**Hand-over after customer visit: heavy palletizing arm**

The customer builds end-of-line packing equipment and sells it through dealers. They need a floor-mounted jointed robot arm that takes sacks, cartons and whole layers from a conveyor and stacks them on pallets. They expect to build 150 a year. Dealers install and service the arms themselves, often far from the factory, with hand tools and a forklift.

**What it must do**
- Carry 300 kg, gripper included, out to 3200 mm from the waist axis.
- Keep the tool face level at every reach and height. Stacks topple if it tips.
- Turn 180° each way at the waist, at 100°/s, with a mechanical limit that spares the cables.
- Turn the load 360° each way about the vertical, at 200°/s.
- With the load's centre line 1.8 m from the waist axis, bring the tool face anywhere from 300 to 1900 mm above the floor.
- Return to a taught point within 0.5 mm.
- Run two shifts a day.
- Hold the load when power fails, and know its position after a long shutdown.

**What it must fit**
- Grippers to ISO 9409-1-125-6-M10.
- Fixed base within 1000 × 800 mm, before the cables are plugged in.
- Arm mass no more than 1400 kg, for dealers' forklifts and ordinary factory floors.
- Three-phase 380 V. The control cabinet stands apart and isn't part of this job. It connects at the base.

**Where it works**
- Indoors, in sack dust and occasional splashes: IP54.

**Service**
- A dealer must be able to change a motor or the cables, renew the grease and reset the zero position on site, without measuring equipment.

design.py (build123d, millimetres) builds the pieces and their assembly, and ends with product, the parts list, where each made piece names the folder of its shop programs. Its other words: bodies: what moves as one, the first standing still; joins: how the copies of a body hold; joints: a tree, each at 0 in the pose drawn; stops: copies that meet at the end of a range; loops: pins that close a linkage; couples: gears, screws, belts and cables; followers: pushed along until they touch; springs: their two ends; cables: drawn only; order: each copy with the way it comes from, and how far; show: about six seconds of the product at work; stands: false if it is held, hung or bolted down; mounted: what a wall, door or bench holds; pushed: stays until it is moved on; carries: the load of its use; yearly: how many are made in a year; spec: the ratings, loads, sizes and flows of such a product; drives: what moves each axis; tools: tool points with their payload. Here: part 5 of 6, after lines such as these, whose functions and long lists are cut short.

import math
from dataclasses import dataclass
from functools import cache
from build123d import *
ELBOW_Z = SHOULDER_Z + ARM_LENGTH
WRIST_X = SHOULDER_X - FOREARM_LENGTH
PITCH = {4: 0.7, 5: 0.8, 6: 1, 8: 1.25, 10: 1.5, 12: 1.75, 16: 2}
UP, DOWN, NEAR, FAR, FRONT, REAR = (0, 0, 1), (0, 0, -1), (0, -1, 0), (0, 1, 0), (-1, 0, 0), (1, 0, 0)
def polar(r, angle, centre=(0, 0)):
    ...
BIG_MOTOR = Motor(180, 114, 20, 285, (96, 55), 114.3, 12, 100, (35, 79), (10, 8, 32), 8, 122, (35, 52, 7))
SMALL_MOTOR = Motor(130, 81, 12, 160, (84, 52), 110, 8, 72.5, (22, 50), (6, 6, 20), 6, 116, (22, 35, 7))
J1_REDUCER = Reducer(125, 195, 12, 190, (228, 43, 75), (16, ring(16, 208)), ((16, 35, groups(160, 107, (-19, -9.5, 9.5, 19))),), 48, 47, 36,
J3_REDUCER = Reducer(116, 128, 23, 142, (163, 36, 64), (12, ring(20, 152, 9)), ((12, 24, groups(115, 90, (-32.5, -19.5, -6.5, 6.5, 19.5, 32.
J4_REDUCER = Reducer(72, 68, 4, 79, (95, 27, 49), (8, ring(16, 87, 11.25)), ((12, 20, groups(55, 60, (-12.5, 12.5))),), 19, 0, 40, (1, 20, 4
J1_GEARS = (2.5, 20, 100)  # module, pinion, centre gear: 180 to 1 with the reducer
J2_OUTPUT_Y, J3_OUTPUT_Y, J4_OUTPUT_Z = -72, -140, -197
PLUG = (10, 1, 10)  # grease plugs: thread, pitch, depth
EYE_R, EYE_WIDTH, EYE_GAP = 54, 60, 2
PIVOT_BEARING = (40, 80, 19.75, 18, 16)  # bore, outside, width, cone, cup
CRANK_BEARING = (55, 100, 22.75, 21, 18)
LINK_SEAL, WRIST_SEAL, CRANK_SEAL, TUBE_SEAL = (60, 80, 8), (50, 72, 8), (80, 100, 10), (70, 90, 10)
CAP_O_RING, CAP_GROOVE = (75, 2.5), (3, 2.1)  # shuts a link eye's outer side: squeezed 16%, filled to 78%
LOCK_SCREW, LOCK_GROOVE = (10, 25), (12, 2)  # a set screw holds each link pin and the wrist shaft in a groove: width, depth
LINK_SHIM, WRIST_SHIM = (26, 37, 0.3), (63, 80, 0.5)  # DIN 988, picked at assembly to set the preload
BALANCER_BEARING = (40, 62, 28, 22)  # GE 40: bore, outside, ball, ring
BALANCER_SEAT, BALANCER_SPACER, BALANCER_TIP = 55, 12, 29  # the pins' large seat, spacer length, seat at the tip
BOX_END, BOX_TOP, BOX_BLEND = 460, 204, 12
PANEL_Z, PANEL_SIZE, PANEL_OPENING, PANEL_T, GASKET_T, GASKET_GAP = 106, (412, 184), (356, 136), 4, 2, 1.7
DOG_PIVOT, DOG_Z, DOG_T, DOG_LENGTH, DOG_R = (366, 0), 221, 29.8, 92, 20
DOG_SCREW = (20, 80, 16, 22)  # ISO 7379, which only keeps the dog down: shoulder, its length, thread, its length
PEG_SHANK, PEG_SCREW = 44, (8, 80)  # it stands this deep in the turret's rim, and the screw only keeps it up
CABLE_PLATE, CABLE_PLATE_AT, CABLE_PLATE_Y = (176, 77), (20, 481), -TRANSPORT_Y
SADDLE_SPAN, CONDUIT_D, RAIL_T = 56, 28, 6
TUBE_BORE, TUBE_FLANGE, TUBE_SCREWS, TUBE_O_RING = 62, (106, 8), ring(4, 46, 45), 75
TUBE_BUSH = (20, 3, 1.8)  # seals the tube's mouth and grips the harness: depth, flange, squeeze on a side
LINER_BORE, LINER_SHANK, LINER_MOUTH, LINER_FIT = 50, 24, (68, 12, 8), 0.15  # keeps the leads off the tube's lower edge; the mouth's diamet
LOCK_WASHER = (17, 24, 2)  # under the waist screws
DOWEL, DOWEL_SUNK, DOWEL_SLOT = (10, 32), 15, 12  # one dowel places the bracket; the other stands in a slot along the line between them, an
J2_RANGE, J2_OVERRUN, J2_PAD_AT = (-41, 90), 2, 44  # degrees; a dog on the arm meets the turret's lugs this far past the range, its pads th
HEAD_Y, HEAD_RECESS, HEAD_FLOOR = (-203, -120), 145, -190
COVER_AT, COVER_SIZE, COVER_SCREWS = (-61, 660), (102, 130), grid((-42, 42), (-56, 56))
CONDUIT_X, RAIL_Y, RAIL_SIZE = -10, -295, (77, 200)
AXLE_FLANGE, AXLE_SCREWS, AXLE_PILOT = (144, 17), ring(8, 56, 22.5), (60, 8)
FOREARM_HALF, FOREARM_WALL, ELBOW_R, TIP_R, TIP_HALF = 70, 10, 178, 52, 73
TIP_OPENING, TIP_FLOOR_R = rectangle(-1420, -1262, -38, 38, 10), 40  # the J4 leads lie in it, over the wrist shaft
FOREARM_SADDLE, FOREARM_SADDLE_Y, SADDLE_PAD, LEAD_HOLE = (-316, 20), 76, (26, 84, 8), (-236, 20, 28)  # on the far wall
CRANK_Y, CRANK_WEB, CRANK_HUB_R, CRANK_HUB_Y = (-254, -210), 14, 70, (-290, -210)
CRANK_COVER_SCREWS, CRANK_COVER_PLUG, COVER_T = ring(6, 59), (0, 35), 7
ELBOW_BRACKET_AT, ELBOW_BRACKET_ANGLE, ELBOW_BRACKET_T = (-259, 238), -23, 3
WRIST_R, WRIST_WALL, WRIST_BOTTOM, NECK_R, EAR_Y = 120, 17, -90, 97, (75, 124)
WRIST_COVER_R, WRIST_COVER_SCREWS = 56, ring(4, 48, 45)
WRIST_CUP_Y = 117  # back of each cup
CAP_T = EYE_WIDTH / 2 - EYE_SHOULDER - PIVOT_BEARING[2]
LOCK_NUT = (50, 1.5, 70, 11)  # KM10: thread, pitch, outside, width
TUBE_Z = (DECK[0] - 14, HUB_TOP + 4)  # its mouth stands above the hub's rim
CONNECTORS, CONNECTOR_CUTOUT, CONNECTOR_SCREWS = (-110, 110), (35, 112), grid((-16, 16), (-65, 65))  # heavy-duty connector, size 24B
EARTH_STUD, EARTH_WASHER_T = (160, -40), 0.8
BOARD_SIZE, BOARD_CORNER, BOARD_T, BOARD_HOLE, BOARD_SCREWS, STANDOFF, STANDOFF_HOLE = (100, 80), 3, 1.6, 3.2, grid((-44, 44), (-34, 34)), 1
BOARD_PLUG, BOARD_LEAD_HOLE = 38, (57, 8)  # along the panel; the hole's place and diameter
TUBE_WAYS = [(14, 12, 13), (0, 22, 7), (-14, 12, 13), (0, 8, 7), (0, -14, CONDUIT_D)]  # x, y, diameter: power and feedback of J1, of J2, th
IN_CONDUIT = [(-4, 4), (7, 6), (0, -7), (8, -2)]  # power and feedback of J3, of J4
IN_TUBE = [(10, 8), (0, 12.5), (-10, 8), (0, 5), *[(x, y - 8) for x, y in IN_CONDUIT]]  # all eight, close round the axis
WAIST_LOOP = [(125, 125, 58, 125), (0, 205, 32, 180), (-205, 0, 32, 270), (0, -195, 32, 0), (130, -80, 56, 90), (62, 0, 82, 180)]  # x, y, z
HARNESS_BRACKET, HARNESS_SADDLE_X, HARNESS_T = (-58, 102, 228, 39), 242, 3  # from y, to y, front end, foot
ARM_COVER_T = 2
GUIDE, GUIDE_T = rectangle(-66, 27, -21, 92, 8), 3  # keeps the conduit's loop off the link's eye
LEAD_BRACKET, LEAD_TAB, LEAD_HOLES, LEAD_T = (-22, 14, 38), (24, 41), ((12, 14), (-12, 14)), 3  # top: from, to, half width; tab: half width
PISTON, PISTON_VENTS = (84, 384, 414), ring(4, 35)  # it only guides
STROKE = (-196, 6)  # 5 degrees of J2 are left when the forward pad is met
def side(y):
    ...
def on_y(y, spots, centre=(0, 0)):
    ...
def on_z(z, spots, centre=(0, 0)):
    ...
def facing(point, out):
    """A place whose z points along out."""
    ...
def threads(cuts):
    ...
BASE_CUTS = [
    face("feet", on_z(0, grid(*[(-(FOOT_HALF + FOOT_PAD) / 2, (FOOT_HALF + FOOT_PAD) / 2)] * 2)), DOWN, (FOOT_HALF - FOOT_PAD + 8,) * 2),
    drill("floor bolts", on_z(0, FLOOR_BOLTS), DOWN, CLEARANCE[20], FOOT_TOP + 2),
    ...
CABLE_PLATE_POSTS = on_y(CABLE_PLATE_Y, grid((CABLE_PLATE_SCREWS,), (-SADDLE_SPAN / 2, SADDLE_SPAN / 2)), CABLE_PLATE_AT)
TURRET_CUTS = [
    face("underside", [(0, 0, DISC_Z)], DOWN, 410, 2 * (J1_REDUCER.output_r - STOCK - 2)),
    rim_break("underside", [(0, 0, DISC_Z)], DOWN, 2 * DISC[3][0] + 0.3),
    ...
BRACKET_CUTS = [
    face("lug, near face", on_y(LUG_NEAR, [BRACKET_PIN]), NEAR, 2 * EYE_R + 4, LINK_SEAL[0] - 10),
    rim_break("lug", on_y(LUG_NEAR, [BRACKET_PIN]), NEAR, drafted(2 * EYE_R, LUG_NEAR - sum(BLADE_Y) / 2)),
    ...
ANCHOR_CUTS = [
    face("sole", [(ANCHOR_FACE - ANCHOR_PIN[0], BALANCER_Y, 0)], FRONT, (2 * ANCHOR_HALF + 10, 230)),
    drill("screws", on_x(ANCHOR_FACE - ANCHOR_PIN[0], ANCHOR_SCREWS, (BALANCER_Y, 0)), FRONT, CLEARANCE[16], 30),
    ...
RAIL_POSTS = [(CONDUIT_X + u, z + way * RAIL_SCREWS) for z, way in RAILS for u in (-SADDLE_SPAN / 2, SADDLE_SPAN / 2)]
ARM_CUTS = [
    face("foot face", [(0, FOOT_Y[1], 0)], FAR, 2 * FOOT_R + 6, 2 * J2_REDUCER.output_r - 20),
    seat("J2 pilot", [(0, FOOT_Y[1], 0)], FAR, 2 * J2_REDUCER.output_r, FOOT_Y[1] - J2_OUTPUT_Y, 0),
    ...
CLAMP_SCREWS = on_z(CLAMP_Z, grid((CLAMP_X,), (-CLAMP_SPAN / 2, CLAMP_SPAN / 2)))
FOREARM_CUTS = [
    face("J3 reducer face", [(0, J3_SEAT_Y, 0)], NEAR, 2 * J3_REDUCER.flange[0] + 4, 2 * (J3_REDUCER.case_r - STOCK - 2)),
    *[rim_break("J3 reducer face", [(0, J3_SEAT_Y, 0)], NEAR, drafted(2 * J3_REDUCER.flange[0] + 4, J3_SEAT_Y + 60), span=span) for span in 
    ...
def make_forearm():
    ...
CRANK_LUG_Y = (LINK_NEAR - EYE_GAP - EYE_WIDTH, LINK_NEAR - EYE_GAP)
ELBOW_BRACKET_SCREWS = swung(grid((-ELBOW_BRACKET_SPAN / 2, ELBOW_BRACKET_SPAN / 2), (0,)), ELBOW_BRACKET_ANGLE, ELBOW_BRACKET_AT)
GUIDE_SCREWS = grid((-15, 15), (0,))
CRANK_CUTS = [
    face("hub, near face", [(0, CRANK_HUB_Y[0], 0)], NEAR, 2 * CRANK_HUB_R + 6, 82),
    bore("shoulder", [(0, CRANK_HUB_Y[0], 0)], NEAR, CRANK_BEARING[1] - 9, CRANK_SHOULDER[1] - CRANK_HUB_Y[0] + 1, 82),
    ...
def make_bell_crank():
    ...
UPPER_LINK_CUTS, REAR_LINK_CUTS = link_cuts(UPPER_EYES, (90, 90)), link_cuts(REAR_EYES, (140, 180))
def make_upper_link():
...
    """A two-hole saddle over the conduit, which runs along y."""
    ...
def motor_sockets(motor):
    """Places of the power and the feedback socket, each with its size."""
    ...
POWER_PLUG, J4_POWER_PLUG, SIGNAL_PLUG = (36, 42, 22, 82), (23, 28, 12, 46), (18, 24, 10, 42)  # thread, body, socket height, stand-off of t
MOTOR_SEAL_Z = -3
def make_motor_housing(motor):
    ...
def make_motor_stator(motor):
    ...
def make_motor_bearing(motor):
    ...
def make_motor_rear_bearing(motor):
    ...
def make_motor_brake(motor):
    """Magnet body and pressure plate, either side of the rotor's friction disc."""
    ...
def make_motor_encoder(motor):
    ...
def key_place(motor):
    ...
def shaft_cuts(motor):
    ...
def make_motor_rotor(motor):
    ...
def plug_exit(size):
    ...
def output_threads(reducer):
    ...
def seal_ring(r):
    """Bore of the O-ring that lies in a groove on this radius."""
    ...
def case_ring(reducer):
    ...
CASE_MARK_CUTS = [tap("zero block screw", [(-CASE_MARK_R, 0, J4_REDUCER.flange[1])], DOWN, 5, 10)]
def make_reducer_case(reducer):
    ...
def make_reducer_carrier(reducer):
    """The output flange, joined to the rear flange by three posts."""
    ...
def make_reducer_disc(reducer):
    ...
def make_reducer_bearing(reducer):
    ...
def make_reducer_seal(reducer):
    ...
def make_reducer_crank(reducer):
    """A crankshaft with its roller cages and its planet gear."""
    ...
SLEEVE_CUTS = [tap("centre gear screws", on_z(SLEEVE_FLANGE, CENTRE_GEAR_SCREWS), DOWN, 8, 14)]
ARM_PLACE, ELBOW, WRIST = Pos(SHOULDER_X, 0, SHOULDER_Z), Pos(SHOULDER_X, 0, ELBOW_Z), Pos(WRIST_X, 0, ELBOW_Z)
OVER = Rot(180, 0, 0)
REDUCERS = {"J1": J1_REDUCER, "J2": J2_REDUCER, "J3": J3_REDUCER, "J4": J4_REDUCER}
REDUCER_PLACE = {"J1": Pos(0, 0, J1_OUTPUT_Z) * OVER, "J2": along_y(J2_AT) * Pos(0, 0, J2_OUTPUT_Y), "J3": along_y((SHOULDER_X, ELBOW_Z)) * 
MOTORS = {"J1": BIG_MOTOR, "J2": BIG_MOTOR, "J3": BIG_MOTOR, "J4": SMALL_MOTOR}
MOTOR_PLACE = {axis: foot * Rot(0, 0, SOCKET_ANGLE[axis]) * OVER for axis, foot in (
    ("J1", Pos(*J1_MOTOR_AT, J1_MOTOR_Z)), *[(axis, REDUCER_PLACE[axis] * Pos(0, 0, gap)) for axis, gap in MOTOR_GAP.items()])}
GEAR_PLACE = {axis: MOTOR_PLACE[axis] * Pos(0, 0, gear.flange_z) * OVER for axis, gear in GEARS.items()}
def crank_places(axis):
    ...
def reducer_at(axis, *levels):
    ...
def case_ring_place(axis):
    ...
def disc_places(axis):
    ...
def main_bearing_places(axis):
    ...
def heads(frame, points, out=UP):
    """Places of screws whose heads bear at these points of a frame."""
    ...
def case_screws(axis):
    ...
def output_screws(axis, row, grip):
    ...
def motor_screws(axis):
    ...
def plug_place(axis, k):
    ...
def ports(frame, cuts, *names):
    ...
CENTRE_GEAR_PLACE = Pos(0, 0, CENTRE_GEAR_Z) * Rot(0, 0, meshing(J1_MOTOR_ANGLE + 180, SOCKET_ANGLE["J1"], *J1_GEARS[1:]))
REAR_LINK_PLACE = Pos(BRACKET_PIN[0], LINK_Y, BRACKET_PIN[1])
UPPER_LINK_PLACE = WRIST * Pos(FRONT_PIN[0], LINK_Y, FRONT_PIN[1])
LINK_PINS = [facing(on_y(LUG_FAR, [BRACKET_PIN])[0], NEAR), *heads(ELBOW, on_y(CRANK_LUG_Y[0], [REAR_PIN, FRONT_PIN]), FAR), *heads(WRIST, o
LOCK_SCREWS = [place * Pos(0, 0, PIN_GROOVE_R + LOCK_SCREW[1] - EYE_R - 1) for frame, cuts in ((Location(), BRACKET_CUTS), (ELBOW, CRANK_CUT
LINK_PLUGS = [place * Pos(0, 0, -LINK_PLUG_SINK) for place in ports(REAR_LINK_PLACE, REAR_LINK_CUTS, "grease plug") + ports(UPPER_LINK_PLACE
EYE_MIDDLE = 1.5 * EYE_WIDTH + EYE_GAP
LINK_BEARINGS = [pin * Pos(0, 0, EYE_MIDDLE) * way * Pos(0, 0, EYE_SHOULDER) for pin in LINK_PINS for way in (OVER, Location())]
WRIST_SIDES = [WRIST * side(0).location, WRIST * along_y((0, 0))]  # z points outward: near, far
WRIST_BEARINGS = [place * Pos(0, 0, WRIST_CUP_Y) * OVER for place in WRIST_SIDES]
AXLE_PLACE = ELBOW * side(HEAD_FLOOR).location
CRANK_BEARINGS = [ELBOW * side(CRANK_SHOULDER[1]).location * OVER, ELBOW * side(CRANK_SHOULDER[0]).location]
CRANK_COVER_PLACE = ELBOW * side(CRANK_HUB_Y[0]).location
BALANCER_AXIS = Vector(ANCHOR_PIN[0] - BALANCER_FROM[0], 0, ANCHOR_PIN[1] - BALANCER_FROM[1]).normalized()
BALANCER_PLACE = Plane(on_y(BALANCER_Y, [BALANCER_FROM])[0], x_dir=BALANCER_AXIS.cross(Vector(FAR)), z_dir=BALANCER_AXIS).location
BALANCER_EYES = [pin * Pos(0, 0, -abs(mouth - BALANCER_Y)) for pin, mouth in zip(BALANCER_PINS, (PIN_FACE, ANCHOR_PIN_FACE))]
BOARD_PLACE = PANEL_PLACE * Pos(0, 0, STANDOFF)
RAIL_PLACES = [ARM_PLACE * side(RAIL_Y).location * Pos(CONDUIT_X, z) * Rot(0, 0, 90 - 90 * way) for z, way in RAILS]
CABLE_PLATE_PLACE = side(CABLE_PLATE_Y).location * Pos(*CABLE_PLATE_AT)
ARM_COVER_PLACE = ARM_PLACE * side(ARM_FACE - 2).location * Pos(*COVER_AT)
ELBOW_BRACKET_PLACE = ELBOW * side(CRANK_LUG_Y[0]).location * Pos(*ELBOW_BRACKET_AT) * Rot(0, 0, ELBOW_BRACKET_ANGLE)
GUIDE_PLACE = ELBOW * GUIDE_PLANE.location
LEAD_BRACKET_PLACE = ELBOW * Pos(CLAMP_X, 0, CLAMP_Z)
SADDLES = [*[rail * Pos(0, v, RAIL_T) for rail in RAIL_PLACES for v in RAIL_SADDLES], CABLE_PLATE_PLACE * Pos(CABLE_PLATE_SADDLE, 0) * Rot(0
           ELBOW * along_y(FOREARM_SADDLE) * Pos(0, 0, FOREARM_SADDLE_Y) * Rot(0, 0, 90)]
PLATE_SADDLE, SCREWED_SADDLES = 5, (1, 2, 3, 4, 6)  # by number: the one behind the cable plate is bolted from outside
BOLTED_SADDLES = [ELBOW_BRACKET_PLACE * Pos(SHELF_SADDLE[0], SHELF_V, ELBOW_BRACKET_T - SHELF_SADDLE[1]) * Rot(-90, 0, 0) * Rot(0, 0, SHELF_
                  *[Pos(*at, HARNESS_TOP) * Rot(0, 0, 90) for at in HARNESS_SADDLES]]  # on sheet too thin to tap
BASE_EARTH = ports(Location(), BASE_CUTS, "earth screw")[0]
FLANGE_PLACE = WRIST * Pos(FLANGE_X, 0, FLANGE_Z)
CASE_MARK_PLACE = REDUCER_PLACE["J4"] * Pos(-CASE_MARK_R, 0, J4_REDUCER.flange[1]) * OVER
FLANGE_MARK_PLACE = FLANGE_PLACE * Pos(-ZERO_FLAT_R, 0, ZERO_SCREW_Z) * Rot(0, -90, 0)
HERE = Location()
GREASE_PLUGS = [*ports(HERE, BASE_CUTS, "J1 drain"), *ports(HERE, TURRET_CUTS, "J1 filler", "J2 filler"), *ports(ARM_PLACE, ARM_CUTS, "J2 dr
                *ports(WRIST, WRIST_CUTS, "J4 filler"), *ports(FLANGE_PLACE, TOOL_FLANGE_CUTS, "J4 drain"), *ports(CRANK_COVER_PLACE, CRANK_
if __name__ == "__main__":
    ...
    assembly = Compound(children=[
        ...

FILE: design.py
        *[p * Pos(0, 0, -BALANCER_BEARING[2] / 2 - BALANCER_SPACER) * make_balancer_spacer() for p in BALANCER_EYES],  # Balancer spacer
        # elbow
        REDUCER_PLACE["J3"] * make_reducer_case(J3_REDUCER),  # J3 reducer case-1
        REDUCER_PLACE["J3"] * make_reducer_carrier(J3_REDUCER),  # J3 reducer carrier-1
        *[p * make_reducer_disc(J3_REDUCER) for p in disc_places("J3")],  # J3 reducer disc
        *[p * make_reducer_bearing(J3_REDUCER) for p in main_bearing_places("J3")],  # J3 reducer bearing
        *[p * make_reducer_seal(J3_REDUCER) for p in reducer_at("J3", J3_REDUCER.nose)],  # J3 reducer seal
        *[p * make_reducer_crank(J3_REDUCER) for p in crank_places("J3")],  # J3 reducer crank
        *[p * make_o_ring(seal_ring(J3_REDUCER.output_r - 4)) for p in reducer_at("J3", 1.15)],  # J3 output O-ring
        case_ring_place("J3") * make_o_ring(case_ring(J3_REDUCER)),  # J3 case O-ring-1
        *[p * make_screw(12, 45) for p in case_screws("J3")],  # J3 case screw
        ELBOW * make_forearm(),  # Forearm-1
        *[p * make_screw(12, 60) for p in output_screws("J3", 0, J3_OUTPUT_Y - HEAD_FLOOR - 12)],  # J3 outer screw
        *[p * make_screw(16, 60) for p in output_screws("J3", 1, J3_OUTPUT_Y - HEAD_FLOOR - 16)],  # J3 inner screw
        # bell crank
        AXLE_PLACE * make_crank_axle(),  # Crank axle-1
        *[p * make_screw(10, 25) for p in heads(AXLE_PLACE, on_z(AXLE_FLANGE[1] - 10.5, AXLE_SCREWS))],  # Axle screw
        ELBOW * make_bell_crank(),  # Bell crank-1
        *[p * make_cup(CRANK_BEARING) for p in CRANK_BEARINGS],  # Crank bearing cup
        *[p * make_cone(CRANK_BEARING) for p in CRANK_BEARINGS],  # Crank bearing cone
        ELBOW * side(CRANK_HUB_Y[1]).location * make_lip_seal(CRANK_SEAL),  # Crank seal-1
        AXLE_PLACE * Pos(0, 0, AXLE_NUT_SEAT) * make_lock_nut(),  # Lock nut-1
        CRANK_COVER_PLACE * make_crank_cover(),  # Crank cover-1
        *[p * make_screw(5, 12) for p in heads(CRANK_COVER_PLACE, on_z(COVER_T - COVER_SINK, CRANK_COVER_SCREWS))],  # Crank cover screw
        # links
        REAR_LINK_PLACE * make_rear_link(),  # Rear link-1
        UPPER_LINK_PLACE * make_upper_link(),  # Upper link-1
        *[p * make_link_pin() for p in LINK_PINS],  # Link pin
        *[p * make_set_screw(*LOCK_SCREW) for p in LOCK_SCREWS],  # Pin set screw
        *[p * Pos(0, 0, PIN_END) * make_shim(LINK_SHIM) for p in LINK_PINS],  # Link shim
        *[p * Pos(0, 0, CAP_SEAT) * make_link_cap() for p in LINK_PINS],  # Link cap
        *[p * Pos(0, 0, CAP_SEAT + CAP_GROOVE_Z) * make_o_ring(*CAP_O_RING) for p in LINK_PINS],  # Cap O-ring
        *[p * Pos(0, 0, CAP_SEAT + CAP_T - 10.5) * make_screw(10, 25) for p in LINK_PINS],  # Link cap screw
        *[p * Pos(0, 0, EYE_WIDTH + EYE_GAP) * make_lip_seal(LINK_SEAL) for p in LINK_PINS],  # Link seal
        *[p * make_cup(PIVOT_BEARING) for p in LINK_BEARINGS + WRIST_BEARINGS],  # Pivot bearing cup
        *[p * make_cone(PIVOT_BEARING) for p in LINK_BEARINGS + WRIST_BEARINGS],  # Pivot bearing cone
        *[p * make_set_screw(6, 6) for p in LINK_PLUGS],  # Pivot plug
        # wrist
        WRIST * make_wrist_housing(),  # Wrist housing-1
        WRIST_SIDES[1] * make_wrist_shaft(),  # Wrist shaft-1
        WRIST * facing((0, 0, -SHAFT_GROOVE_R - 30), DOWN) * make_set_screw(10, 30),  # Shaft set screw-1
        *[p * Pos(0, 0, EAR_Y[0] + 4) * make_lip_seal(WRIST_SEAL) for p in WRIST_SIDES],  # Wrist seal
        *[p * Pos(0, 0, WRIST_CUP_Y) * make_shim(WRIST_SHIM) for p in WRIST_SIDES],  # Wrist shim
        *[p * Pos(0, 0, EAR_Y[1]) * make_wrist_cover() for p in WRIST_SIDES],  # Wrist cover
        *[p * make_screw(5, 12) for place in WRIST_SIDES for p in heads(place, on_z(EAR_Y[1] + COVER_T - COVER_SINK, WRIST_COVER_SCREWS))],  # Wrist cover screw
        REDUCER_PLACE["J4"] * make_reducer_case(J4_REDUCER),  # J4 reducer case-1
        REDUCER_PLACE["J4"] * make_reducer_carrier(J4_REDUCER),  # J4 reducer carrier-1
        *[p * make_reducer_disc(J4_REDUCER) for p in disc_places("J4")],  # J4 reducer disc
        *[p * make_reducer_bearing(J4_REDUCER) for p in main_bearing_places("J4")],  # J4 reducer bearing
        *[p * make_reducer_seal(J4_REDUCER) for p in reducer_at("J4", J4_REDUCER.nose)],  # J4 reducer seal
        *[p * make_reducer_crank(J4_REDUCER) for p in crank_places("J4")],  # J4 reducer crank
        *[p * make_o_ring(seal_ring(J4_REDUCER.output_r - 4)) for p in reducer_at("J4", 1.15)],  # J4 output O-ring
        case_ring_place("J4") * make_o_ring(case_ring(J4_REDUCER)),  # J4 case O-ring-1
        *[p * make_screw(8, 35) for p in case_screws("J4")],  # J4 case screw
        MOTOR_PLACE["J4"] * make_motor_housing(SMALL_MOTOR),  # J4 motor housing-1
        MOTOR_PLACE["J4"] * make_motor_stator(SMALL_MOTOR),  # J4 motor stator-1
        MOTOR_PLACE["J4"] * make_motor_rotor(SMALL_MOTOR),  # J4 motor rotor-1
        MOTOR_PLACE["J4"] * make_motor_bearing(SMALL_MOTOR),  # J4 motor front bearing-1
        MOTOR_PLACE["J4"] * make_motor_rear_bearing(SMALL_MOTOR),  # J4 motor rear bearing-1
        MOTOR_PLACE["J4"] * make_motor_brake(SMALL_MOTOR),  # J4 motor brake-1
        MOTOR_PLACE["J4"] * make_motor_encoder(SMALL_MOTOR),  # J4 motor encoder-1
        MOTOR_PLACE["J4"] * Pos(0, 0, MOTOR_SEAL_Z) * make_lip_seal(SMALL_MOTOR.seal),  # J4 motor seal-1
        MOTOR_PLACE["J4"] * key_place(SMALL_MOTOR) * make_key(SMALL_MOTOR),  # J4 motor key-1

        MOTOR_PLACE["J4"] * Pos(0, 0, 1.15) * make_o_ring(SMALL_MOTOR.o_ring),  # J4 motor O-ring-1
        GEAR_PLACE["J4"] * make_j4_input_gear(),  # J4 input gear-1
        GEAR_PLACE["J4"] * OVER * make_screw(6, 65),  # J4 draw screw-1
        *[p * make_screw(8, 25) for p in motor_screws("J4")],  # J4 motor screw
        FLANGE_PLACE * make_tool_flange(),  # Tool flange-1
        *[p * make_screw(12, 35) for p in output_screws("J4", 0, TOOL_FLANGE_FLOOR - 13)],  # Flange screw
        CASE_MARK_PLACE * make_case_zero_block(),  # Case zero block-1
        FLANGE_MARK_PLACE * make_flange_zero_block(),  # Flange zero block-1
        CASE_MARK_PLACE * Pos(0, 0, CASE_MARK[2] - 6) * make_screw(5, 25),  # Case block screw-1
        FLANGE_MARK_PLACE * Pos(0, 0, FLANGE_MARK[2] - 6) * make_screw(5, 20),  # Flange block screw-1
        *[p * make_grease_plug() for p in GREASE_PLUGS],  # Grease plug
        # what carries the harness
        CABLE_PLATE_PLACE * make_cable_plate(),  # Cable plate-1
        *[p * make_conduit_rail() for p in RAIL_PLACES],  # Conduit rail
        ELBOW_BRACKET_PLACE * make_elbow_bracket(),  # Elbow bracket-1
        *[p * make_screw(8, 16) for p in heads(HERE, on_y(CABLE_PLATE_Y - RAIL_T, [(x, z) for x, _, z in CABLE_PLATE_POSTS]), NEAR) + heads(ARM_PLACE, on_y(RAIL_Y - RAIL_T, RAIL_POSTS), NEAR) + heads(ELBOW, on_y(CRANK_LUG_Y[0] - ELBOW_BRACKET_T, ELBOW_BRACKET_SCREWS), NEAR)],  # Plate screw
        GUIDE_PLACE * make_conduit_guide(),  # Conduit guide-1
        LEAD_BRACKET_PLACE * make_lead_bracket(),  # Lead bracket-1
        Pos(0, 0, HARNESS_TOP - HARNESS_T) * make_harness_bracket(),  # Harness bracket-1
        *[p * make_screw(6, 12) for p in heads(GUIDE_PLACE, on_z(GUIDE_T, GUIDE_SCREWS)) + heads(ELBOW * Pos(0, 0, LEAD_T), CLAMP_SCREWS) + ports(Pos(HARNESS_T, 0), BASE_CUTS, "harness screws")],  # Guide screw
        *[p * make_grommet() for p in heads(LEAD_BRACKET_PLACE, [(LEAD_BRACKET[0] - 2 * LEAD_T, y, -LEAD_HOLE_DEPTH) for y, _ in LEAD_HOLES], REAR)],  # Grommet
        ELBOW * facing(on_y(FOREARM_HALF, [LEAD_HOLE[:2]])[0], NEAR) * make_wall_grommet(),  # Wall grommet-1
        *[p * make_saddle() for p in SADDLES + BOLTED_SADDLES],  # Saddle
        *[p * make_screw(6, 8) for k in SCREWED_SADDLES for p in heads(SADDLES[k - 1], on_z(SADDLE_T, saddle_spots((0, 0))))],  # Saddle screw
        *[p * make_screw(6, 16) for p in heads(SADDLES[PLATE_SADDLE - 1], on_z(-RAIL_T, saddle_spots((0, 0))), DOWN)],  # Plate bolt
        *[p * make_saddle_nut() for p in heads(SADDLES[PLATE_SADDLE - 1], on_z(SADDLE_T, saddle_spots((0, 0))))],  # Plate nut
        *[p * make_screw(6, 12) for saddle in BOLTED_SADDLES for p in heads(saddle, on_z(SADDLE_T, saddle_spots((0, 0))))],  # Saddle bolt
        *[p * make_saddle_nut() for saddle in BOLTED_SADDLES for p in heads(saddle, on_z(-HARNESS_T, saddle_spots((0, 0))), DOWN)],  # Saddle nut
        ARM_COVER_PLACE * make_arm_cover(),  # Arm cover-1
        *[p * make_screw(5, 10) for p in heads(ARM_COVER_PLACE, on_z(ARM_COVER_T, COVER_SCREWS))],  # Arm cover screw
    ])


# ---------------------------------------------------------------- product

YELLOW, BLACK, BLACKENED = "#e2c431 paint", "#2c2c2e paint", "blackened steel"
IRON, SHEET = "ductile iron", "steel DC01"


def made(name, material, finish, cuts=(), *more_threads):
    return {name: {"folder": name.lower().replace(" ", "_"), "material": material, "finish": finish, **({"threads": t} if (t := threads(cuts) + list(more_threads)) else {})}}


def bought(name, parts):
    """The parts of one bought unit: (material, finish, grams[, threads]) for each."""
    return {part: {"bought": name, "material": material, "finish": finish, "grams": grams, **({"threads": rest[0]} if rest else {})} for part, (material, finish, grams, *rest) in parts.items()}


def thread(male, d, pitch, start, end):
    return {"male": male, "d": d, "pitch": pitch, "from": list(start), "to": list(end)}


def cap_screws(finish, sizes):
    return {name: {"bought": f"ISO4762 {size}", "finish": finish} for name, size in sizes.items()}


def motor_parts(prefix, motor, name, grams):
    sockets = [thread(True, plug[0], 1, (place * Pos(0, 0, 2)).position, (place * Pos(0, 0, plug[2])).position) for place, plug in motor_sockets(motor)]
    return bought(name, {
        f"{prefix} housing": ("aluminium A380", "#333336 paint", grams[0], sockets), f"{prefix} stator": ("electrical steel and copper", "copper", grams[1]),
        f"{prefix} rotor": ("steel C45", "bright steel", grams[2], threads(shaft_cuts(motor))), f"{prefix} front bearing": ("bearing steel 100Cr6", "ground steel", grams[3]),
        f"{prefix} rear bearing": ("bearing steel 100Cr6", "ground steel", grams[4]), f"{prefix} brake": ("mild steel S235", "zinc steel", grams[5]), f"{prefix} encoder": ("PBT-GF30", "dark green plastic", grams[6]),
        f"{prefix} seal": ("rubber FKM", "black rubber", grams[7])})


def reducer_parts(axis, name, kg):
    reducer, steel = REDUCERS[axis], "bearing steel 100Cr6"
    return bought(name, {
        f"{axis} reducer case": ("ductile iron", YELLOW, 1000 * kg[0], *[threads(CASE_MARK_CUTS)] * (axis == "J4")), f"{axis} reducer carrier": ("ductile iron", "ground steel", 1000 * kg[1], threads(output_threads(reducer))),
        f"{axis} reducer disc": (steel, "ground steel", 1000 * kg[2]), f"{axis} reducer bearing": (steel, "bright steel", 1000 * kg[3]), f"{axis} reducer crank": (steel, "dark grey steel", 1000 * kg[4]),
        f"{axis} reducer seal": ("rubber NBR", "black rubber", round(reducer.carrier_r / 4)), **({"J1 reducer input": (steel, "bright steel", 4100, threads(SLEEVE_CUTS))} if axis == "J1" else {})})


def lip_seal(name, size, grams):
    return bought("rotary shaft seal %d x %d x %d, type A, nbr" % size, {name: ("rubber NBR", "black rubber", grams)})


def plug_thread(size):
    return [thread(False, size[0], 1, (0, 0, 2), (0, 0, size[2]))]


PIECES = {
    **made("Base", IRON, YELLOW, BASE_CUTS), **made("Turret", IRON, YELLOW, TURRET_CUTS), **made("Link bracket", IRON, YELLOW, BRACKET_CUTS), **made("Balancer anchor", IRON, YELLOW, ANCHOR_CUTS),
    **made("Lower arm", IRON, YELLOW, ARM_CUTS), **made("Forearm", IRON, YELLOW, FOREARM_CUTS), **made("Bell crank", IRON, YELLOW, CRANK_CUTS),
    **made("Rear link", IRON, YELLOW, REAR_LINK_CUTS), **made("Upper link", IRON, YELLOW, UPPER_LINK_CUTS), **made("Wrist housing", IRON, YELLOW, WRIST_CUTS),
    **made("Link pin", "alloy steel 42CrMo4", BLACKENED, LINK_PIN_CUTS), **made("Link cap", "steel C45", BLACKENED), **made("Wrist shaft", "alloy steel 42CrMo4", BLACKENED),
    **made("Crank axle", "alloy steel 42CrMo4", YELLOW, (), thread(True, *LOCK_NUT[:2], (0, 0, AXLE_THREAD[0]), (0, 0, AXLE_THREAD[1]))),
    **made("Crank cover", "steel C45", YELLOW, CRANK_COVER_CUTS), **made("Wrist cover", "steel C45", YELLOW),
    **made("Balancer pin", "alloy steel 42CrMo4", BLACKENED), **made("Anchor pin", "alloy steel 42CrMo4", BLACKENED), **made("Balancer spacer", "steel C45", BLACKENED),
    **made("Stop peg", "steel C45", BLACKENED), **made("Stop dog", "alloy steel 42CrMo4", BLACKENED), **made("Cable tube", "steel C45", BLACKENED), **made("Tube liner", "acetal (POM)", "white plastic"),
    **made("Tool flange", "steel C45", BLACKENED, TOOL_FLANGE_CUTS), **made("Case zero block", "steel C45", BLACKENED), **made("Flange zero block", "steel C45", BLACKENED),
    **{name: entry for gear in ("J1 pinion", "Centre gear", "Shoulder input gear", "Arm input gear", "J4 input gear") for name, entry in made(gear, "case-hardening steel 16MnCr5", "ground steel").items()},
    **made("Connector panel", "mild steel S235", BLACK, PANEL[3]), **made("Panel gasket", "rubber NBR", "black rubber"), **made("Conduit rail", "mild steel S235", BLACK, RAIL[3]), **made("Cable plate", "mild steel S235", "#48484a paint", CABLE_PLATE_SHEET[3]),
    **made("Arm cover", SHEET, BLACK), **made("Conduit guide", SHEET, BLACK), **made("Elbow bracket", SHEET, BLACK), **made("Lead bracket", SHEET, BLACK),
    **made("Bottom plate", "mild steel S235", BLACK), **made("Bottom gasket", "rubber NBR", "black rubber"), **made("Harness bracket", "mild steel S235", BLACK), **made("Battery board", "FR4", "green"),
    **motor_parts("Motor", BIG_MOTOR, "AC servo motor, 180 flange, 380 V, 7 kW and 45 N m rated at 1500 rpm, 120 N m peak, 3200 rpm at most, 1.9 N m/A, with oil seal, 24 V brake, thermal protector and absolute encoder", (5200, 13500, 8300, 450, 180, 3900, 170, 18)),
    **motor_parts("J4 motor", SMALL_MOTOR, "AC servo motor, 130 flange, 380 V, 1.8 kW and 11.5 N m rated at 1500 rpm, 29 N m peak, 3200 rpm at most, 1.9 N m/A, with oil seal, 24 V brake, thermal protector and absolute encoder", (1900, 3400, 2100, 130, 80, 900, 170, 9)),
    # Each output face is also bedded in liquid gasket, which shuts the screw holes inside its O-ring; only the O-ring is listed
    **reducer_parts("J1", "hollow cycloidal reducer, size 400, 36 to 1, 3900 N m, with taper roller main bearings for 34 kN m", (34, 44, 5.6, 4.6, 2.2)),
    **reducer_parts("J2", "cycloidal reducer, size 700, 191.7 to 1, 7000 N m, with taper roller main bearings for 22 kN m", (23, 35, 8.5, 3.8, 2.4)),
    **reducer_parts("J3", "cycloidal reducer, size 500, 184.3 to 1, 4900 N m, with main bearings for 11 kN m", (18, 23, 4.3, 1.2, 1.6)),
    **reducer_parts("J4", "cycloidal reducer, size 80, 91 to 1, 780 N m, with main bearings", (3.4, 3.8, 0.7, 0.35, 0.23)),
    **bought("taper roller bearing 30208, 40 x 80 x 19.75", {"Pivot bearing cup": ("bearing steel 100Cr6", "ground steel", 139), "Pivot bearing cone": ("bearing steel 100Cr6", "ground steel", 281)}),
    **bought("taper roller bearing 30211, 55 x 100 x 22.75", {"Crank bearing cup": ("bearing steel 100Cr6", "ground steel", 220), "Crank bearing cone": ("bearing steel 100Cr6", "ground steel", 480)}),
    **bought("ball bearing 6211-2RS C3, 55 x 100 x 21, sealed both sides and greased for life, 4300 rpm", {"Pinion bearing outer": ("bearing steel 100Cr6", "ground steel", 420), "Pinion bearing inner": ("bearing steel 100Cr6", "ground steel", 190)}),
    **bought("maintenance-free spherical plain bearing GE 40 TXE-2LS, 40 x 62 x 28, PTFE fabric, sealed both sides, 280 kN dynamic", {
        "Eye bearing ring": ("bearing steel 100Cr6", BLACKENED, 150), "Eye bearing ball": ("bearing steel 100Cr6", "chrome", 170)}),
    **bought("gas balancer cylinder, plunger 56, stroke 202, 1.7 L of nitrogen at 15.5 MPa, 38 kN extended to 54 kN compressed, with bellows", {
        "Balancer cylinder": ("steel C45", BLACK, 9300), "Balancer rod": ("alloy steel 42CrMo4", "chrome", 4500), "Bellows": ("rubber CR", "black rubber", 150), "Bellows cuff": ("rubber CR", "black rubber", 11)}),
    **{name: {"bought": f"worm-drive hose clip {size}", "material": "stainless steel 304", "finish": "stainless steel", "grams": grams, "flexible": True} for name, size, grams in (("Large hose clip", "90-110", 40), ("Small hose clip", "50-70", 29))},
    **lip_seal("Link seal", LINK_SEAL, 39), **lip_seal("Wrist seal", WRIST_SEAL, 36), **lip_seal("Crank seal", CRANK_SEAL, 60), **lip_seal("Tube seal", TUBE_SEAL, 54),
    **{f"{axis} output O-ring": {"bought": f"ORING {seal_ring(reducer.output_r - 4)}x3"} for axis, reducer in REDUCERS.items()},
    **{f"{axis} case O-ring": {"bought": f"ORING {case_ring(reducer)}x3"} for axis, reducer in REDUCERS.items()}, "Tube O-ring": {"bought": f"ORING {TUBE_O_RING}x3"},
    **{name: {"bought": "shim ring %g x %g x %g, steel, DIN 988" % size, "material": "spring steel", "finish": "bright steel", "grams": grams} for name, size, grams in (("Link shim", LINK_SHIM, 1.3), ("Wrist shim", WRIST_SHIM, 7.5))},
    "Cap O-ring": {"bought": "ORING %gx%g" % CAP_O_RING}, "Motor O-ring": {"bought": f"ORING {BIG_MOTOR.o_ring}x3"}, "J4 motor O-ring": {"bought": f"ORING {SMALL_MOTOR.o_ring}x3"},
    **bought("round-ended key of the motor's shaft, 10 x 8 x 32", {"Motor key": ("steel C45", "bright steel", 19)}),
    **bought("round-ended key of the motor's shaft, 6 x 6 x 20", {"J4 motor key": ("steel C45", "bright steel", 5)}),
    "Pinion circlip": {"bought": "shaft circlip DIN 471 55 x 2, groove 52 x 2.15", "material": "spring steel", "finish": "blackened spring steel", "grams": 11, "flexible": True},
    **bought("bearing lock nut KM10, M50x1.5, self-locking", {"Lock nut": ("steel C45", "bright steel", 150, [thread(False, *LOCK_NUT[:2], (0, 0, 0), (0, 0, LOCK_NUT[3]))])}),
    **bought("hardened shoulder screw, shoulder 20 x 80, thread M16", {"Dog screw": ("alloy steel 42CrMo4", BLACKENED, 305, [thread(True, 16, PITCH[16], (0, 0, -DOG_SCREW[1]), (0, 0, -DOG_SCREW[1] - DOG_SCREW[3]))])}),
    **bought("port plug M10x1 with a captive seal, DIN 3852-E, steel, hexagon socket 5", {"Grease plug": ("mild steel S235", YELLOW, 7, [thread(True, *PLUG[:2], (0, 0, 0), (0, 0, -8))])}),
    **bought("polyurethane stop pad 56 x 36 x 14 on a steel plate", {"Stop pad": ("TPU", "#a9c98a plastic", 60)}),
    **bought("flanged enclosure hood 134 x 92 x 36, IP65, with gasket", {"Battery hood": ("ABS", "black plastic", 105), "Hood gasket": ("rubber EPDM", "black rubber", 14)}),
    **bought("rubber cable grommet, bore 3, for an 8 hole in 4 mm sheet", {"Panel grommet": ("rubber NBR", "black rubber", 0.5)}),
    **bought("split multi-cable sealing bush for a 62 bore, ways 28, 13, 13, 7 and 7, IP54", {"Tube bush": ("rubber NBR", "black rubber", 60)}),
    **bought("split rubber cable grommet, bore 9, for a 14 hole in 3 mm sheet", {"Grommet": ("rubber NBR", "black rubber", 1)}),
    **bought("rubber cable grommet, bore 48, for a 56 hole in a 10 mm wall", {"Wall grommet": ("rubber NBR", "black rubber", 15)}),
    **bought("blind press-in spacer M3 x 12 for a 4.2 hole, steel", {"Standoff": ("mild steel S235", "zinc steel", 1.1, [thread(False, 3, 0.5, (0, 0, STANDOFF), (0, 0, STANDOFF - 4))])}),
    **bought("serrated safety washer VS 16, %g x %g x %g" % LOCK_WASHER, {"J1 output washer": ("spring steel", "zinc steel", 3.5)}),
    **bought("toothed lock washer 8.4", {"Earth washer": ("spring steel", "zinc steel", 0.7)}),
    **bought("two-hole conduit saddle 28", {"Saddle": ("galvanised steel DX51D", "zinc steel", 32)}),
    **bought("heavy-duty connector, bulkhead housing 24B with keyed modular insert, poles for 70 A, 16 A and 5 A, 690 V, and two locking levers", {"Connector": ("aluminium A380", BLACK, 330), "Connector lever": ("stainless steel 304", "stainless steel", 30)}),
    **bought("keyed right-angle motor plug, M36, 630 V, 3 power poles 75 A, leading earth and 2 brake poles", {"Power plug": ("aluminium A380", BLACK, 210, plug_thread(POWER_PLUG))}),
    **bought("keyed right-angle motor plug, M23, 630 V, 3 power poles 28 A, leading earth and 2 brake poles", {"J4 power plug": ("zinc", BLACK, 105, plug_thread(J4_POWER_PLUG))}),
    **bought("keyed right-angle encoder plug M18, 9 poles, 60 V", {"Small plug": ("zinc", BLACK, 60, plug_thread(SIGNAL_PLUG))}),
    # Screws are of class 12.9. Those that turn with a gear, the set screws, and those in caps, pegs, pads and covers, are set with threadlocker.
    **cap_screws(YELLOW, {"J1 case screw": "M16x55", "J1 output screw": "M16x110", "Bracket screw": "M16x45", "J2 outer screw": "M12x45", "J2 inner screw": "M16x50", "J3 outer screw": "M12x60", "J3 inner screw": "M16x60",
                          "J4 case screw": "M8x35", "Crank cover screw": "M5x12", "Wrist cover screw": "M5x12", "Anchor screw": "M16x50", "Axle screw": "M10x25"}),
    **cap_screws(BLACKENED, {"Panel screw": "M6x14", "Connector screw": "M4x8", "Hood screw": "M4x10", "Bottom screw": "M5x12", "Peg screw": "M%dx%d" % PEG_SCREW, "Centre gear screw": "M8x25", "Tube screw": "M5x16", "Draw screw": "M8x70", "Motor screw": "M12x35", "J2 case screw": "M12x45",
                             "J3 case screw": "M12x45", "Pad screw": "M6x14", "Pin screw": "M6x12", "Link cap screw": "M10x25", "J4 draw screw": "M6x65", "J4 motor screw": "M8x25", "Flange screw": "M12x35",
                             "Case block screw": "M5x25", "Flange block screw": "M5x20", "Plate screw": "M8x16", "Guide screw": "M6x12", "Saddle screw": "M6x8", "Saddle bolt": "M6x12", "Plate bolt": "M6x16", "Arm cover screw": "M5x10"}),
    "Pivot plug": {"bought": "ISO4026 M6x6", "finish": YELLOW}, "Shaft set screw": {"bought": "ISO4026 M10x30"}, "Pin set screw": {"bought": "ISO4026 M%dx%d" % LOCK_SCREW}, "Bracket dowel": {"bought": "ISO2338 %dx%d" % DOWEL},
    "Earth bolt": {"bought": "ISO4017 M8x25"}, "Earth nut": {"bought": "ISO4032 M8"}, "Earth screw": {"bought": "ISO4762 M8x12", "finish": "zinc steel"},
    "Saddle nut": {"bought": "ISO7040 M6"}, "Plate nut": {"bought": "ISO7040 M6"}, "Board screw": {"bought": "ISO7045 M3x5"},
}


def copies(*lists):
    """Names of copies from a list such as "Base, Plug 2, Screw 5-8"."""
    names = []
    for item in ", ".join(lists).split(", "):
        name, _, numbers = item.rpartition(" ")
        if not numbers.replace("-", "").isdigit():
            name, numbers = item, "1"
        first, _, last = numbers.partition("-")
        names += [f"{name}-{k}" for k in range(int(first), int(last or first) + 1)]
    return names


def fixed_motor(axis):
    prefix, k = ("J4 motor", 1) if axis == "J4" else ("Motor", axis[1])
    return ", ".join(f"{prefix} {part} {k}" for part in ("housing", "stator", "front bearing", "rear bearing", "brake", "encoder", "seal"))


def reducer_case(axis):
    return f"{axis} reducer case, {axis} reducer bearing 1-2, {axis} reducer seal"


def reducer_output(axis):
    return f"{axis} reducer carrier, {axis} reducer disc 1-2"


def case_side(axis):
    return f"{reducer_case(axis)}, {axis} case O-ring, {axis} case screw 1-{len(REDUCERS[axis].case_bolts[1])}"


def output_side(axis):
    return f"{reducer_output(axis)}, {axis} output O-ring"


def link_pivot(k):
    return f"Link pin {k}, Pin set screw {k}, Link shim {k}, Link cap {k}, Cap O-ring {k}, Link cap screw {k}, Pivot bearing cone {2 * k - 1}-{2 * k}"


COAXIAL = ("J2", "J3", "J4")
BODIES = {
    "base": copies("Base", case_side("J1")),
    "stop dog": copies("Stop dog"),
    "turret": copies("Turret, Stop peg, Peg screw, J1 reducer crank 1-3, J1 output screw 1-12, J1 output washer 1-12, Cable tube, Tube liner, Tube bush, Tube O-ring, Tube screw 1-4, Pinion bearing outer, Link bracket, Bracket screw 1-3, Bracket dowel 1-2",
                     "Motor O-ring 1-2, Motor screw 1-8, Power plug 1-2, Small plug 1-2, Balancer anchor, Anchor screw 1-4, Anchor pin, Pin screw 5-8, Eye bearing ball 2, Balancer spacer 2",
                     "Grease plug 2-3, Cable plate, Plate screw 1-2, Saddle 5, Plate bolt 1-2, Plate nut 1-2", output_side("J1"), fixed_motor("J1"), fixed_motor("J2"), case_side("J2"), link_pivot(1)),
    "centre gear": copies("J1 reducer input, Centre gear, Centre gear screw 1-6"),
    "lower arm": copies("Lower arm, J2 outer screw 1-18, J2 inner screw 1-6, Stop pad 1-4, Pad screw 1-8, Balancer pin, Pin screw 1-4, Eye bearing ball 1, Balancer spacer 1, J3 outer screw 1-18, J3 inner screw 1-6",
                        "Crank axle, Axle screw 1-8, Crank bearing cone 1-2, Lock nut, Conduit rail 1-2, Plate screw 3-6, Saddle 1-4, Saddle screw 1-8, Arm cover, Arm cover screw 1-4, Grease plug 4-5", output_side("J2"), output_side("J3")),
    "forearm": copies("Forearm, Motor O-ring 3, Motor screw 9-12, Power plug 3, Small plug 3, Wrist shaft, Shaft set screw, Pivot bearing cone 9-10, Lead bracket, Grommet 1-2, Wall grommet, Guide screw 3-4, Grease plug 6, Saddle 6, Saddle screw 9-10",
                      case_side("J3"), fixed_motor("J3")),
    "bell crank": copies("Bell crank, Crank bearing cup 1-2, Crank seal, Crank cover, Crank cover screw 1-6, Grease plug 9, Elbow bracket, Plate screw 7-8, Conduit guide, Guide screw 1-2, Saddle 7, Saddle bolt 1-2, Saddle nut 1-2",
                         link_pivot(2), link_pivot(3)),
    "rear link": copies("Rear link, Pivot bearing cup 1-4, Link seal 1-2, Pivot plug 1-2"),
    "upper link": copies("Upper link, Pivot bearing cup 5-8, Link seal 3-4, Pivot plug 3-4"),
    "wrist": copies("Wrist housing, Pivot bearing cup 9-10, Wrist seal 1-2, Wrist shim 1-2, Wrist cover 1-2, Wrist cover screw 1-8, J4 motor O-ring, J4 motor screw 1-4, J4 power plug, Small plug 4, Case zero block, Case block screw, Grease plug 7",
                    link_pivot(4), case_side("J4"), fixed_motor("J4")),
    "flange": copies("Tool flange, Flange screw 1-6, Flange zero block, Flange block screw, Grease plug 8", output_side("J4")),
    "balancer rod": copies("Balancer rod, Eye bearing ring 2, Bellows, Small hose clip"),
    "balancer barrel": copies("Balancer cylinder, Eye bearing ring 1, Bellows cuff, Large hose clip"),
    "J1 rotor": copies("Motor rotor 1, Motor key 1, Draw screw 1, J1 pinion, Pinion bearing inner, Pinion circlip"),
    "J2 rotor": copies("Motor rotor 2, Motor key 2, Draw screw 2, Shoulder input gear"),
    "J3 rotor": copies("Motor rotor 3, Motor key 3, Draw screw 3, Arm input gear"),
    "J4 rotor": copies("J4 motor rotor, J4 motor key, J4 draw screw, J4 input gear"),
    **{f"{axis} crank {k}": [f"{axis} reducer crank-{k}"] for axis in COAXIAL for k in (1, 2, 3)},
}

PRESSED = [
    ("Bell crank", "Crank bearing cup 1-2, Crank seal"), ("Wrist housing", "Pivot bearing cup 9-10, Wrist seal 1-2"),
    ("Rear link", "Pivot bearing cup 1-4, Link seal 1-2"), ("Upper link", "Pivot bearing cup 5-8, Link seal 3-4"), *[(f"Link pin {k}", f"Pivot bearing cone {2 * k - 1}-{2 * k}") for k in (1, 2, 3, 4)],
    ("Crank axle", "Crank bearing cone 1-2"), ("Wrist shaft", "Pivot bearing cone 9-10"), ("Base", "Tube seal"), ("Turret", "Bracket dowel 1-2"), ("Cable tube", "Tube bush, Tube liner"),
    ("J1 pinion", "Pinion bearing inner"), ("Connector panel", "Standoff 1-4"), ("Balancer cylinder", "Eye bearing ring 1"), ("Balancer rod", "Eye bearing ring 2"),
]


def hinge(name, on, moves, at, axis, **more):
    return {"name": name, "type": "hinge", "on": on, "moves": moves, "at": list(at.position if isinstance(at, Location) else at), "axis": list(axis), **more}


def loop(first, second, place):
    return {"between": [first, second], "at": list(place.position), "axis": list(FAR)}


DIP, STRETCHED = (-17, 115), 90
RANGE = {"J1": [-180, 180], "J2": list(J2_RANGE), "J3": [STRETCHED - (DIP[1] - DIP[0]), STRETCHED], "J4": [-360, 360]}
DOG_SWING = 29
# Each coaxial drive: the body with its case and motor, the body on its output, and the axis about which the output turns against the case
STAGES = {"J2": ("turret", "lower arm", NEAR), "J3": ("forearm", "lower arm", NEAR), "J4": ("wrist", "flange", UP)}
JOINTS = [
    hinge("J1", "base", "turret", REDUCER_PLACE["J1"], UP, range=RANGE["J1"]),
    hinge("J2", "turret", "lower arm", REDUCER_PLACE["J2"], NEAR, range=RANGE["J2"], after={"J3": RANGE["J2"][0] - DIP[0]}),
    hinge("J3", "lower arm", "forearm", REDUCER_PLACE["J3"], FAR, range=RANGE["J3"], after={"J2": STRETCHED + DIP[0]}),
    hinge("wrist pivot", "forearm", "wrist", WRIST, FAR),
    hinge("J4", "wrist", "flange", REDUCER_PLACE["J4"], UP, range=RANGE["J4"]),
    hinge("crank pivot", "lower arm", "bell crank", CRANK_BEARINGS[0], FAR),
    hinge("rear link pivot", "turret", "rear link", REAR_LINK_PLACE, FAR),
    hinge("upper link pivot", "bell crank", "upper link", LINK_PINS[2] * Pos(0, 0, EYE_MIDDLE), FAR),
    hinge("balancer pivot", "turret", "balancer rod", BALANCER_EYES[1], FAR),
    {"name": "balancer stroke", "type": "slide", "on": "balancer rod", "moves": "balancer barrel", "at": list(BALANCER_PLACE.position + BALANCER_AXIS * PISTON[1]), "axis": list(-BALANCER_AXIS), "range": list(STROKE)},
    hinge("dog", "base", "stop dog", (*DOG_PIVOT, DOG_Z), UP, range=[-DOG_SWING, DOG_SWING]),
    hinge("centre gear", "turret", "centre gear", CENTRE_GEAR_PLACE, UP),
    hinge("J1 rotor", "turret", "J1 rotor", MOTOR_PLACE["J1"], UP),
    *[hinge(f"{axis} rotor", case, f"{axis} rotor", MOTOR_PLACE[axis], way) for axis, (case, _, way) in STAGES.items()],
    *[hinge(f"{axis} crank {k}", output, f"{axis} crank {k}", place, way) for axis, (_, output, way) in STAGES.items() for k, place in enumerate(crank_places(axis), 1)],
]
INPUT_GEARS = {"J2": "Shoulder input gear-1", "J3": "Arm input gear-1", "J4": "J4 input gear-1"}
COUPLES = [
    {"follows": "centre gear", "drive": "J1", "ratio": J1_REDUCER.ratio - 1, "between": ["J1 reducer input-1", "J1 reducer carrier-1"], "unit": True},
    {"follows": "J1 rotor", "drive": "centre gear", "ratio": -J1_GEARS[2] / J1_GEARS[1], "between": ["J1 pinion-1", "Centre gear-1"]},
    *[{"follows": f"{axis} crank {k}", "drive": axis, "ratio": -REDUCERS[axis].pins, "between": [f"{axis} reducer crank-{k}", f"{axis} reducer disc-1"], "unit": True} for axis in ("J2", "J4") for k in (1, 2, 3)],
    *[{"follows": f"J3 crank {k}", "drive": "J3", "ratio": -J3_REDUCER.pins, "between": [f"J3 reducer crank-{k}", INPUT_GEARS["J3"]], "planet": True} for k in (1, 2, 3)],
    *[{"follows": f"{axis} rotor", "drive": axis, "ratio": REDUCERS[axis].ratio, "between": [INPUT_GEARS[axis], f"{axis} reducer crank-1"], "planet": True} for axis in COAXIAL],
]


def drive(axis, rated, peak, speed):
    return {"joint": axis, "by": copies(fixed_motor(axis))[1:2] + BODIES[f"{axis} rotor"][:1], "rated": rated, "peak": peak, "speed": speed, "brake": True}


def cable(d, *stretches, finish="black rubber"):
    """Each stretch is a body and its points; a point may carry the way that the cable runs there."""
    stations = [(body, Vector(point[:3]), point[3:]) for body, *points in stretches for point in points]
    through = []
    for k, (body, point, way) in enumerate(stations):
        way = Vector(*way) if way else (point - stations[k - 1][1]).normalized() + (stations[k + 1][1] - point).normalized()
        through.append([body, [round(v, 1) for v in point], [round(v, 3) for v in way.normalized()]])
    return {"d": d, "finish": finish, "through": through}


def at_plug(axis, k):
    plug = Plane(plug_place(axis, k))
    return (*plug.from_local_coords(plug_exit(motor_sockets(MOTORS[axis])[k][1])), plug.x_dir)


def at_saddle(k, way=1, u=0, v=0):
    saddle = Plane((SADDLES + BOLTED_SADDLES)[k])
    return (*saddle.from_local_coords((u, 0, CONDUIT_D / 2 + v)), saddle.y_dir * way)

def from_connector(k, z):
    return (BOX_END + GASKET_GAP + PANEL_T - 20, CONNECTORS[k], z, FRONT)


def round_the_waist(k):
    """A lead's free length, as it lies with J1 at zero: once round the base, and up into the tube."""
    up, out = IN_TUBE[k]
    loop = [(*polar(out, heading - 90, (x, y)), z + up, (*polar(1, heading), 0)) for x, y, z, heading in WAIST_LOOP]
    return "base", *loop, (*IN_TUBE[k], TUBE_Z[0] - LINER_MOUTH[1], UP)


def through_bush(k):
    x, y, _ = TUBE_WAYS[k]
    return "turret", (x, y, TUBE_Z[1] - TUBE_BUSH[0], UP), (x, y, TUBE_Z[1] + TUBE_BUSH[1], UP)


def to_conduit(k):
    """A lead of J3 or J4, from its saddle to the conduit's mouth in the bush."""
    u, v = IN_CONDUIT[k]
    return ("base", at_saddle(7, 1, v, u)), round_the_waist(4 + k), ("turret", (TUBE_WAYS[4][0] + u, TUBE_WAYS[4][1] + v, TUBE_Z[1] - TUBE_BUSH[0], UP))


def to_wrist(y, z, k):
    """A J4 lead, from the conduit's end through the forearm and over the wrist pivot."""
    hole = Plane(LEAD_BRACKET_PLACE).from_local_coords((LEAD_BRACKET[0] - LEAD_T, LEAD_HOLES[k][0], -LEAD_HOLE_DEPTH))
    return (("forearm", (-606, y, z, REAR), (-580, y, z, REAR), (-540, y - 38, z, NEAR), (-584, y - 74, z, FRONT), (-880, hole.Y + 12, z + 8), (-1350, hole.Y, 2016), (*hole, FRONT), (WRIST_X - 4, hole.Y + 4, ELBOW_Z + TIP_FLOOR_R + 5)),
            ("wrist", (-1745, 54 - 16 * k, 2020), (-1803, 86 - 16 * k, 2030 + 4 * k), (-1856, 101 - 19 * k, 2057 + 12 * k), at_plug("J4", k)))


# Electrics. The cabinet (380 V three-phase, 12 kVA) holds the four servo drives, the 24 V supply and the safety relay, whose stop button cuts the drives and drops the brakes.
#   Connector-1, power:   drives 1 to 3, 24 A rated and 63 A peak, to the motors of J1, J2 and J3 by 4 x 4 + 2 x 1 mm2 (13 across); drive 4, 6 A and 15 A, to J4 by 4 x 1.5 + 2 x 0.5 mm2 (9 across).
#                         The pair in each carries 24 V, 1.2 A from that drive's brake output to the motor's brake. Protective earth, 16 mm2, goes to the earth bolt and on to the base casting;
#                         each motor's earth core bonds the link that it is screwed to. The cabinet's breakers guard the leads.
#   Connector-2, signal:  5 V, 0.2 A and a serial pair from each drive's feedback input to its encoder, with the winding's thermal protector, by 4 x 2 x 0.25 mm2 (7 across).
#   Battery board:        3.6 V, under 1 mA, from two cells, each with its fuse and diode, to each encoder's turn counter, by way of Connector-2.
# All leads are robot cable, rated for 180 degrees of twist a metre. Those of J3 and J4 share the conduit from the tube's bush to the forearm; the conduit turns with the turret and is never twisted.
# The base's two saddles, which the bundles are wrapped to fill, and the bush take the pull and twist of J1 off the connectors and plugs. Between them nothing holds the eight leads:
# they lie loose and greased in a loop on the bottom plate, 1500 or more each, so that J1's 180 degrees twist them by 120 a metre at most
# Between the saddles on the crank and on the forearm the conduit hangs free in a loop of 1250, which follows the whole dip at a radius of 95 or more
# The harness is laid in from the motors' end with its plugs on: the modules of the two inserts unclip, and pass the tube one by one.
BOARD_PLUG_X = BOARD_PLACE.position.X + BOARD_T + 6
EARTH_BOLT_HEAD = (BOX_END + GASKET_GAP - 5.3, EARTH_STUD[0], PANEL_Z + EARTH_STUD[1])
CABLES = [
    cable(13, ("base", from_connector(0, 146), (368, -78, 134), (322, 12, 120), at_saddle(8, 1, 0, 7)), round_the_waist(0), through_bush(0), ("turret", (56, -8, 452), (150, -26, 466), (218, -14, 535), at_plug("J1", 0))),
    cable(7, ("base", from_connector(1, 146), (340, 92, 120), at_saddle(8, 1, 9.5)), round_the_waist(1), through_bush(1), ("turret", (24, 12, 470), (108, -20, 492), (200, 16, 540), (238, 80, 660), (232, 112, 770), at_plug("J1", 1))),
    cable(13, ("base", from_connector(0, 126), (394, -90, 126), (336, 46, 90), at_saddle(8, 1, 0, -7)), round_the_waist(2), through_bush(2), ("turret", (-42, 56, 478), (-85, 134, 580), (-128, 186, 688), at_plug("J2", 0))),
    cable(7, ("base", from_connector(1, 126), (378, 96, 122), (300, 50, 92), at_saddle(8, 1, -9.5)), round_the_waist(3), through_bush(3), ("turret", (-12, 46, 475), (-48, 115, 515), (-110, 262, 565), (-205, 392, 605), at_plug("J2", 1))),
    *[cable(d, ("base", from_connector(k % 2, z), *by), *to_conduit(k)) for k, (d, z, *by) in enumerate(((13, 78), (7, 82, (362, 40, 72)), (9, 100), (7, 100, (344, 20, 84))))],
    cable(CONDUIT_D, through_bush(4),
          ("turret", (14, -104, 489, (0.25, -1, 0)), (38, -218, 481, NEAR), at_saddle(4, -1), (-170, -318, 478, FRONT), (-282, -328, 565)),
          ("lower arm", (-322, -324, 760), at_saddle(3, -1), at_saddle(0), at_saddle(1), (-338, -328, 1845)),
          ("bell crank", (-369, -338, 2003), (-404, -326, 2168), (-455, -275, 2274, (-0.52, 0.66, 0.52)), at_saddle(6), (-540, -102, 2303, (-0.1, 1, -0.2)), (-526, 53, 2236, (0.1, 0.9, -0.45)), (-529, 252, 2128, (-0.2, 0.8, -0.5))),
          ("forearm", (-697, 372, 1965, (-0.85, -0.25, -0.45)), (-798, 248, 1940, (-0.1, -1, 0.15)), (-768, 146, 1970, (0.6, -0.75, 0.3)), at_saddle(5, -1), (-606, 90, 2000, REAR)), finish="#2a2a2c plastic"),
    cable(13, ("forearm", (-606, 94, 2003, REAR), (-546, 98, 1998, REAR), at_plug("J3", 0))),
    cable(7, ("forearm", (-606, 92, 2008, REAR), (-525, 140, 2045), (-440, 275, 2080), at_plug("J3", 1))),
    cable(9, *to_wrist(90, 1993, 0)), cable(7, *to_wrist(83, 2004, 1)),
    cable(3, ("base", (BOARD_PLUG_X, BOARD_PLUG, PANEL_Z, REAR), (BOARD_PLUG_X + 10, (BOARD_PLUG + BOARD_LEAD_HOLE[0]) / 2, PANEL_Z, FAR), *[(x, BOARD_LEAD_HOLE[0], PANEL_Z, FRONT) for x in (BOARD_PLUG_X, 440)],
              (400, 82, 84, (0, 0.8, -0.6)), (*from_connector(1, 62)[:3], REAR))),
    cable(7, ("base", from_connector(0, 60), (400, -60, 48, FAR), (400, 110, 48, FAR), (*EARTH_BOLT_HEAD, REAR)), finish="green plastic"),
    cable(7, ("base", (*EARTH_BOLT_HEAD, FRONT), (428, 168, 98, UP), (400, 164, 128, FRONT), (376, 138, 82, DOWN), (*(BASE_EARTH * Pos(0, 0, EARTH_WASHER_T + 8)).position, FRONT)), finish="green plastic"),
]


def put(names, way=None, travel=60):
    return {"put": [names] if names.startswith("@") else copies(names), **({"from": list(way), "travel": travel} if way else {})}


def group(name, way, travel, *steps):
    """What is built aside, and the step that brings it in."""
    return [{"group": name, "steps": list(steps)}, put("@" + name, way, travel)]


def whole_reducer(axis):
    return f"{reducer_case(axis)}, {reducer_output(axis)}, {axis} reducer crank 1-3"


def fit_reducer(axis, way, travel, screw_travel=70):
    ringed = put(whole_reducer(axis) + ", J1 reducer input" * (axis == "J1")), put(f"{axis} case O-ring", -Vector(way), 70)
    return [*group(f"{axis} reducer", way, travel, *ringed), put(f"{axis} case screw 1-{len(REDUCERS[axis].case_bolts[1])}", way, screw_travel), put(f"{axis} output O-ring", way, 20)]


def fit_motor(axis, way, ring_name, screws, plugs):
    rotor, key, screw, gear, *bearing = [name.replace("-", " ") for name in BODIES[f"{axis} rotor"]]
    shaft, radial = Plane(MOTOR_PLACE[axis]).z_dir, Plane(MOTOR_PLACE[axis]).x_dir
    geared = group("pinion", shaft, 110, put(gear), put("Pinion bearing outer, Pinion bearing inner", way, 130), put("Pinion circlip", way, 110)) if bearing else [put(gear, shaft, 110)]
    return [put(ring_name, way, 20), *group(f"{axis} motor", way, 200, put(f"{fixed_motor(axis)}, {rotor}"), put(key, radial, 20), *geared, put(screw, shaft, 130)), put(screws, way, 45), put(plugs, radial, 40)]


def pivot_bearing(k):
    return f"Pivot bearing cup {k}, Pivot bearing cone {k}"


def fit_link(name, pins, plugs, way):
    """A link takes its bearings and seals on the bench, and is then held between its lugs while the pins slide in and their set screws lock them, before the caps go on."""
    heads_at = {k: -Plane(LINK_PINS[k - 1]).z_dir for k in pins}
    bench = [step for k, out in heads_at.items() for step in (put(pivot_bearing(2 * k - 1), out, 40), put(pivot_bearing(2 * k), -out, 40), put(f"Link seal {k}", out, 20))]
    return [*group(name.lower(), way, 300, put(name), *bench, *plugs),
            *[step for k, out in heads_at.items() for step in (
                put(f"Link pin {k}", out, 130), put(f"Pin set screw {k}", out_of(LOCK_SCREWS[k - 1]), 35), put(f"Link shim {k}", -out, 30),
                *group(f"cap {k}", -out, 30, put(f"Link cap {k}"), put(f"Cap O-ring {k}", -out, 15)), put(f"Link cap screw {k}", -out, 40))]]


def out_of(place):
    return Plane(place).z_dir


def fit_saddle(k):
    out, pair = out_of(SADDLES[k - 1]), 2 * SCREWED_SADDLES.index(k)
    return [put(f"Saddle {k}", out, 20), put(f"Saddle screw {pair + 1}-{pair + 2}", out, 15)]


def bolt_saddle(k):
    out, pair = out_of(BOLTED_SADDLES[k - 1]), f"{2 * k - 1}-{2 * k}"
    return [put(f"Saddle {len(SADDLES) + k}", out, 20), put(f"Saddle bolt {pair}", out, 20), put(f"Saddle nut {pair}", -out, 12)]


ORDER = [
    put("Base"), put("Bottom gasket", DOWN, 30), put("Bottom plate", DOWN, 30), put("Bottom screw 1-16", DOWN, 30), put("Tube seal", UP, 80), put("Grease plug 1", FRONT, 20),
    *group("harness bracket", REAR, 280, put("Harness bracket"), *bolt_saddle(2), *bolt_saddle(3)), put("Guide screw 5-6", REAR, 150), put("Earth washer 2", REAR, 140), put("Earth screw", REAR, 150), put("Panel gasket", REAR, 20),
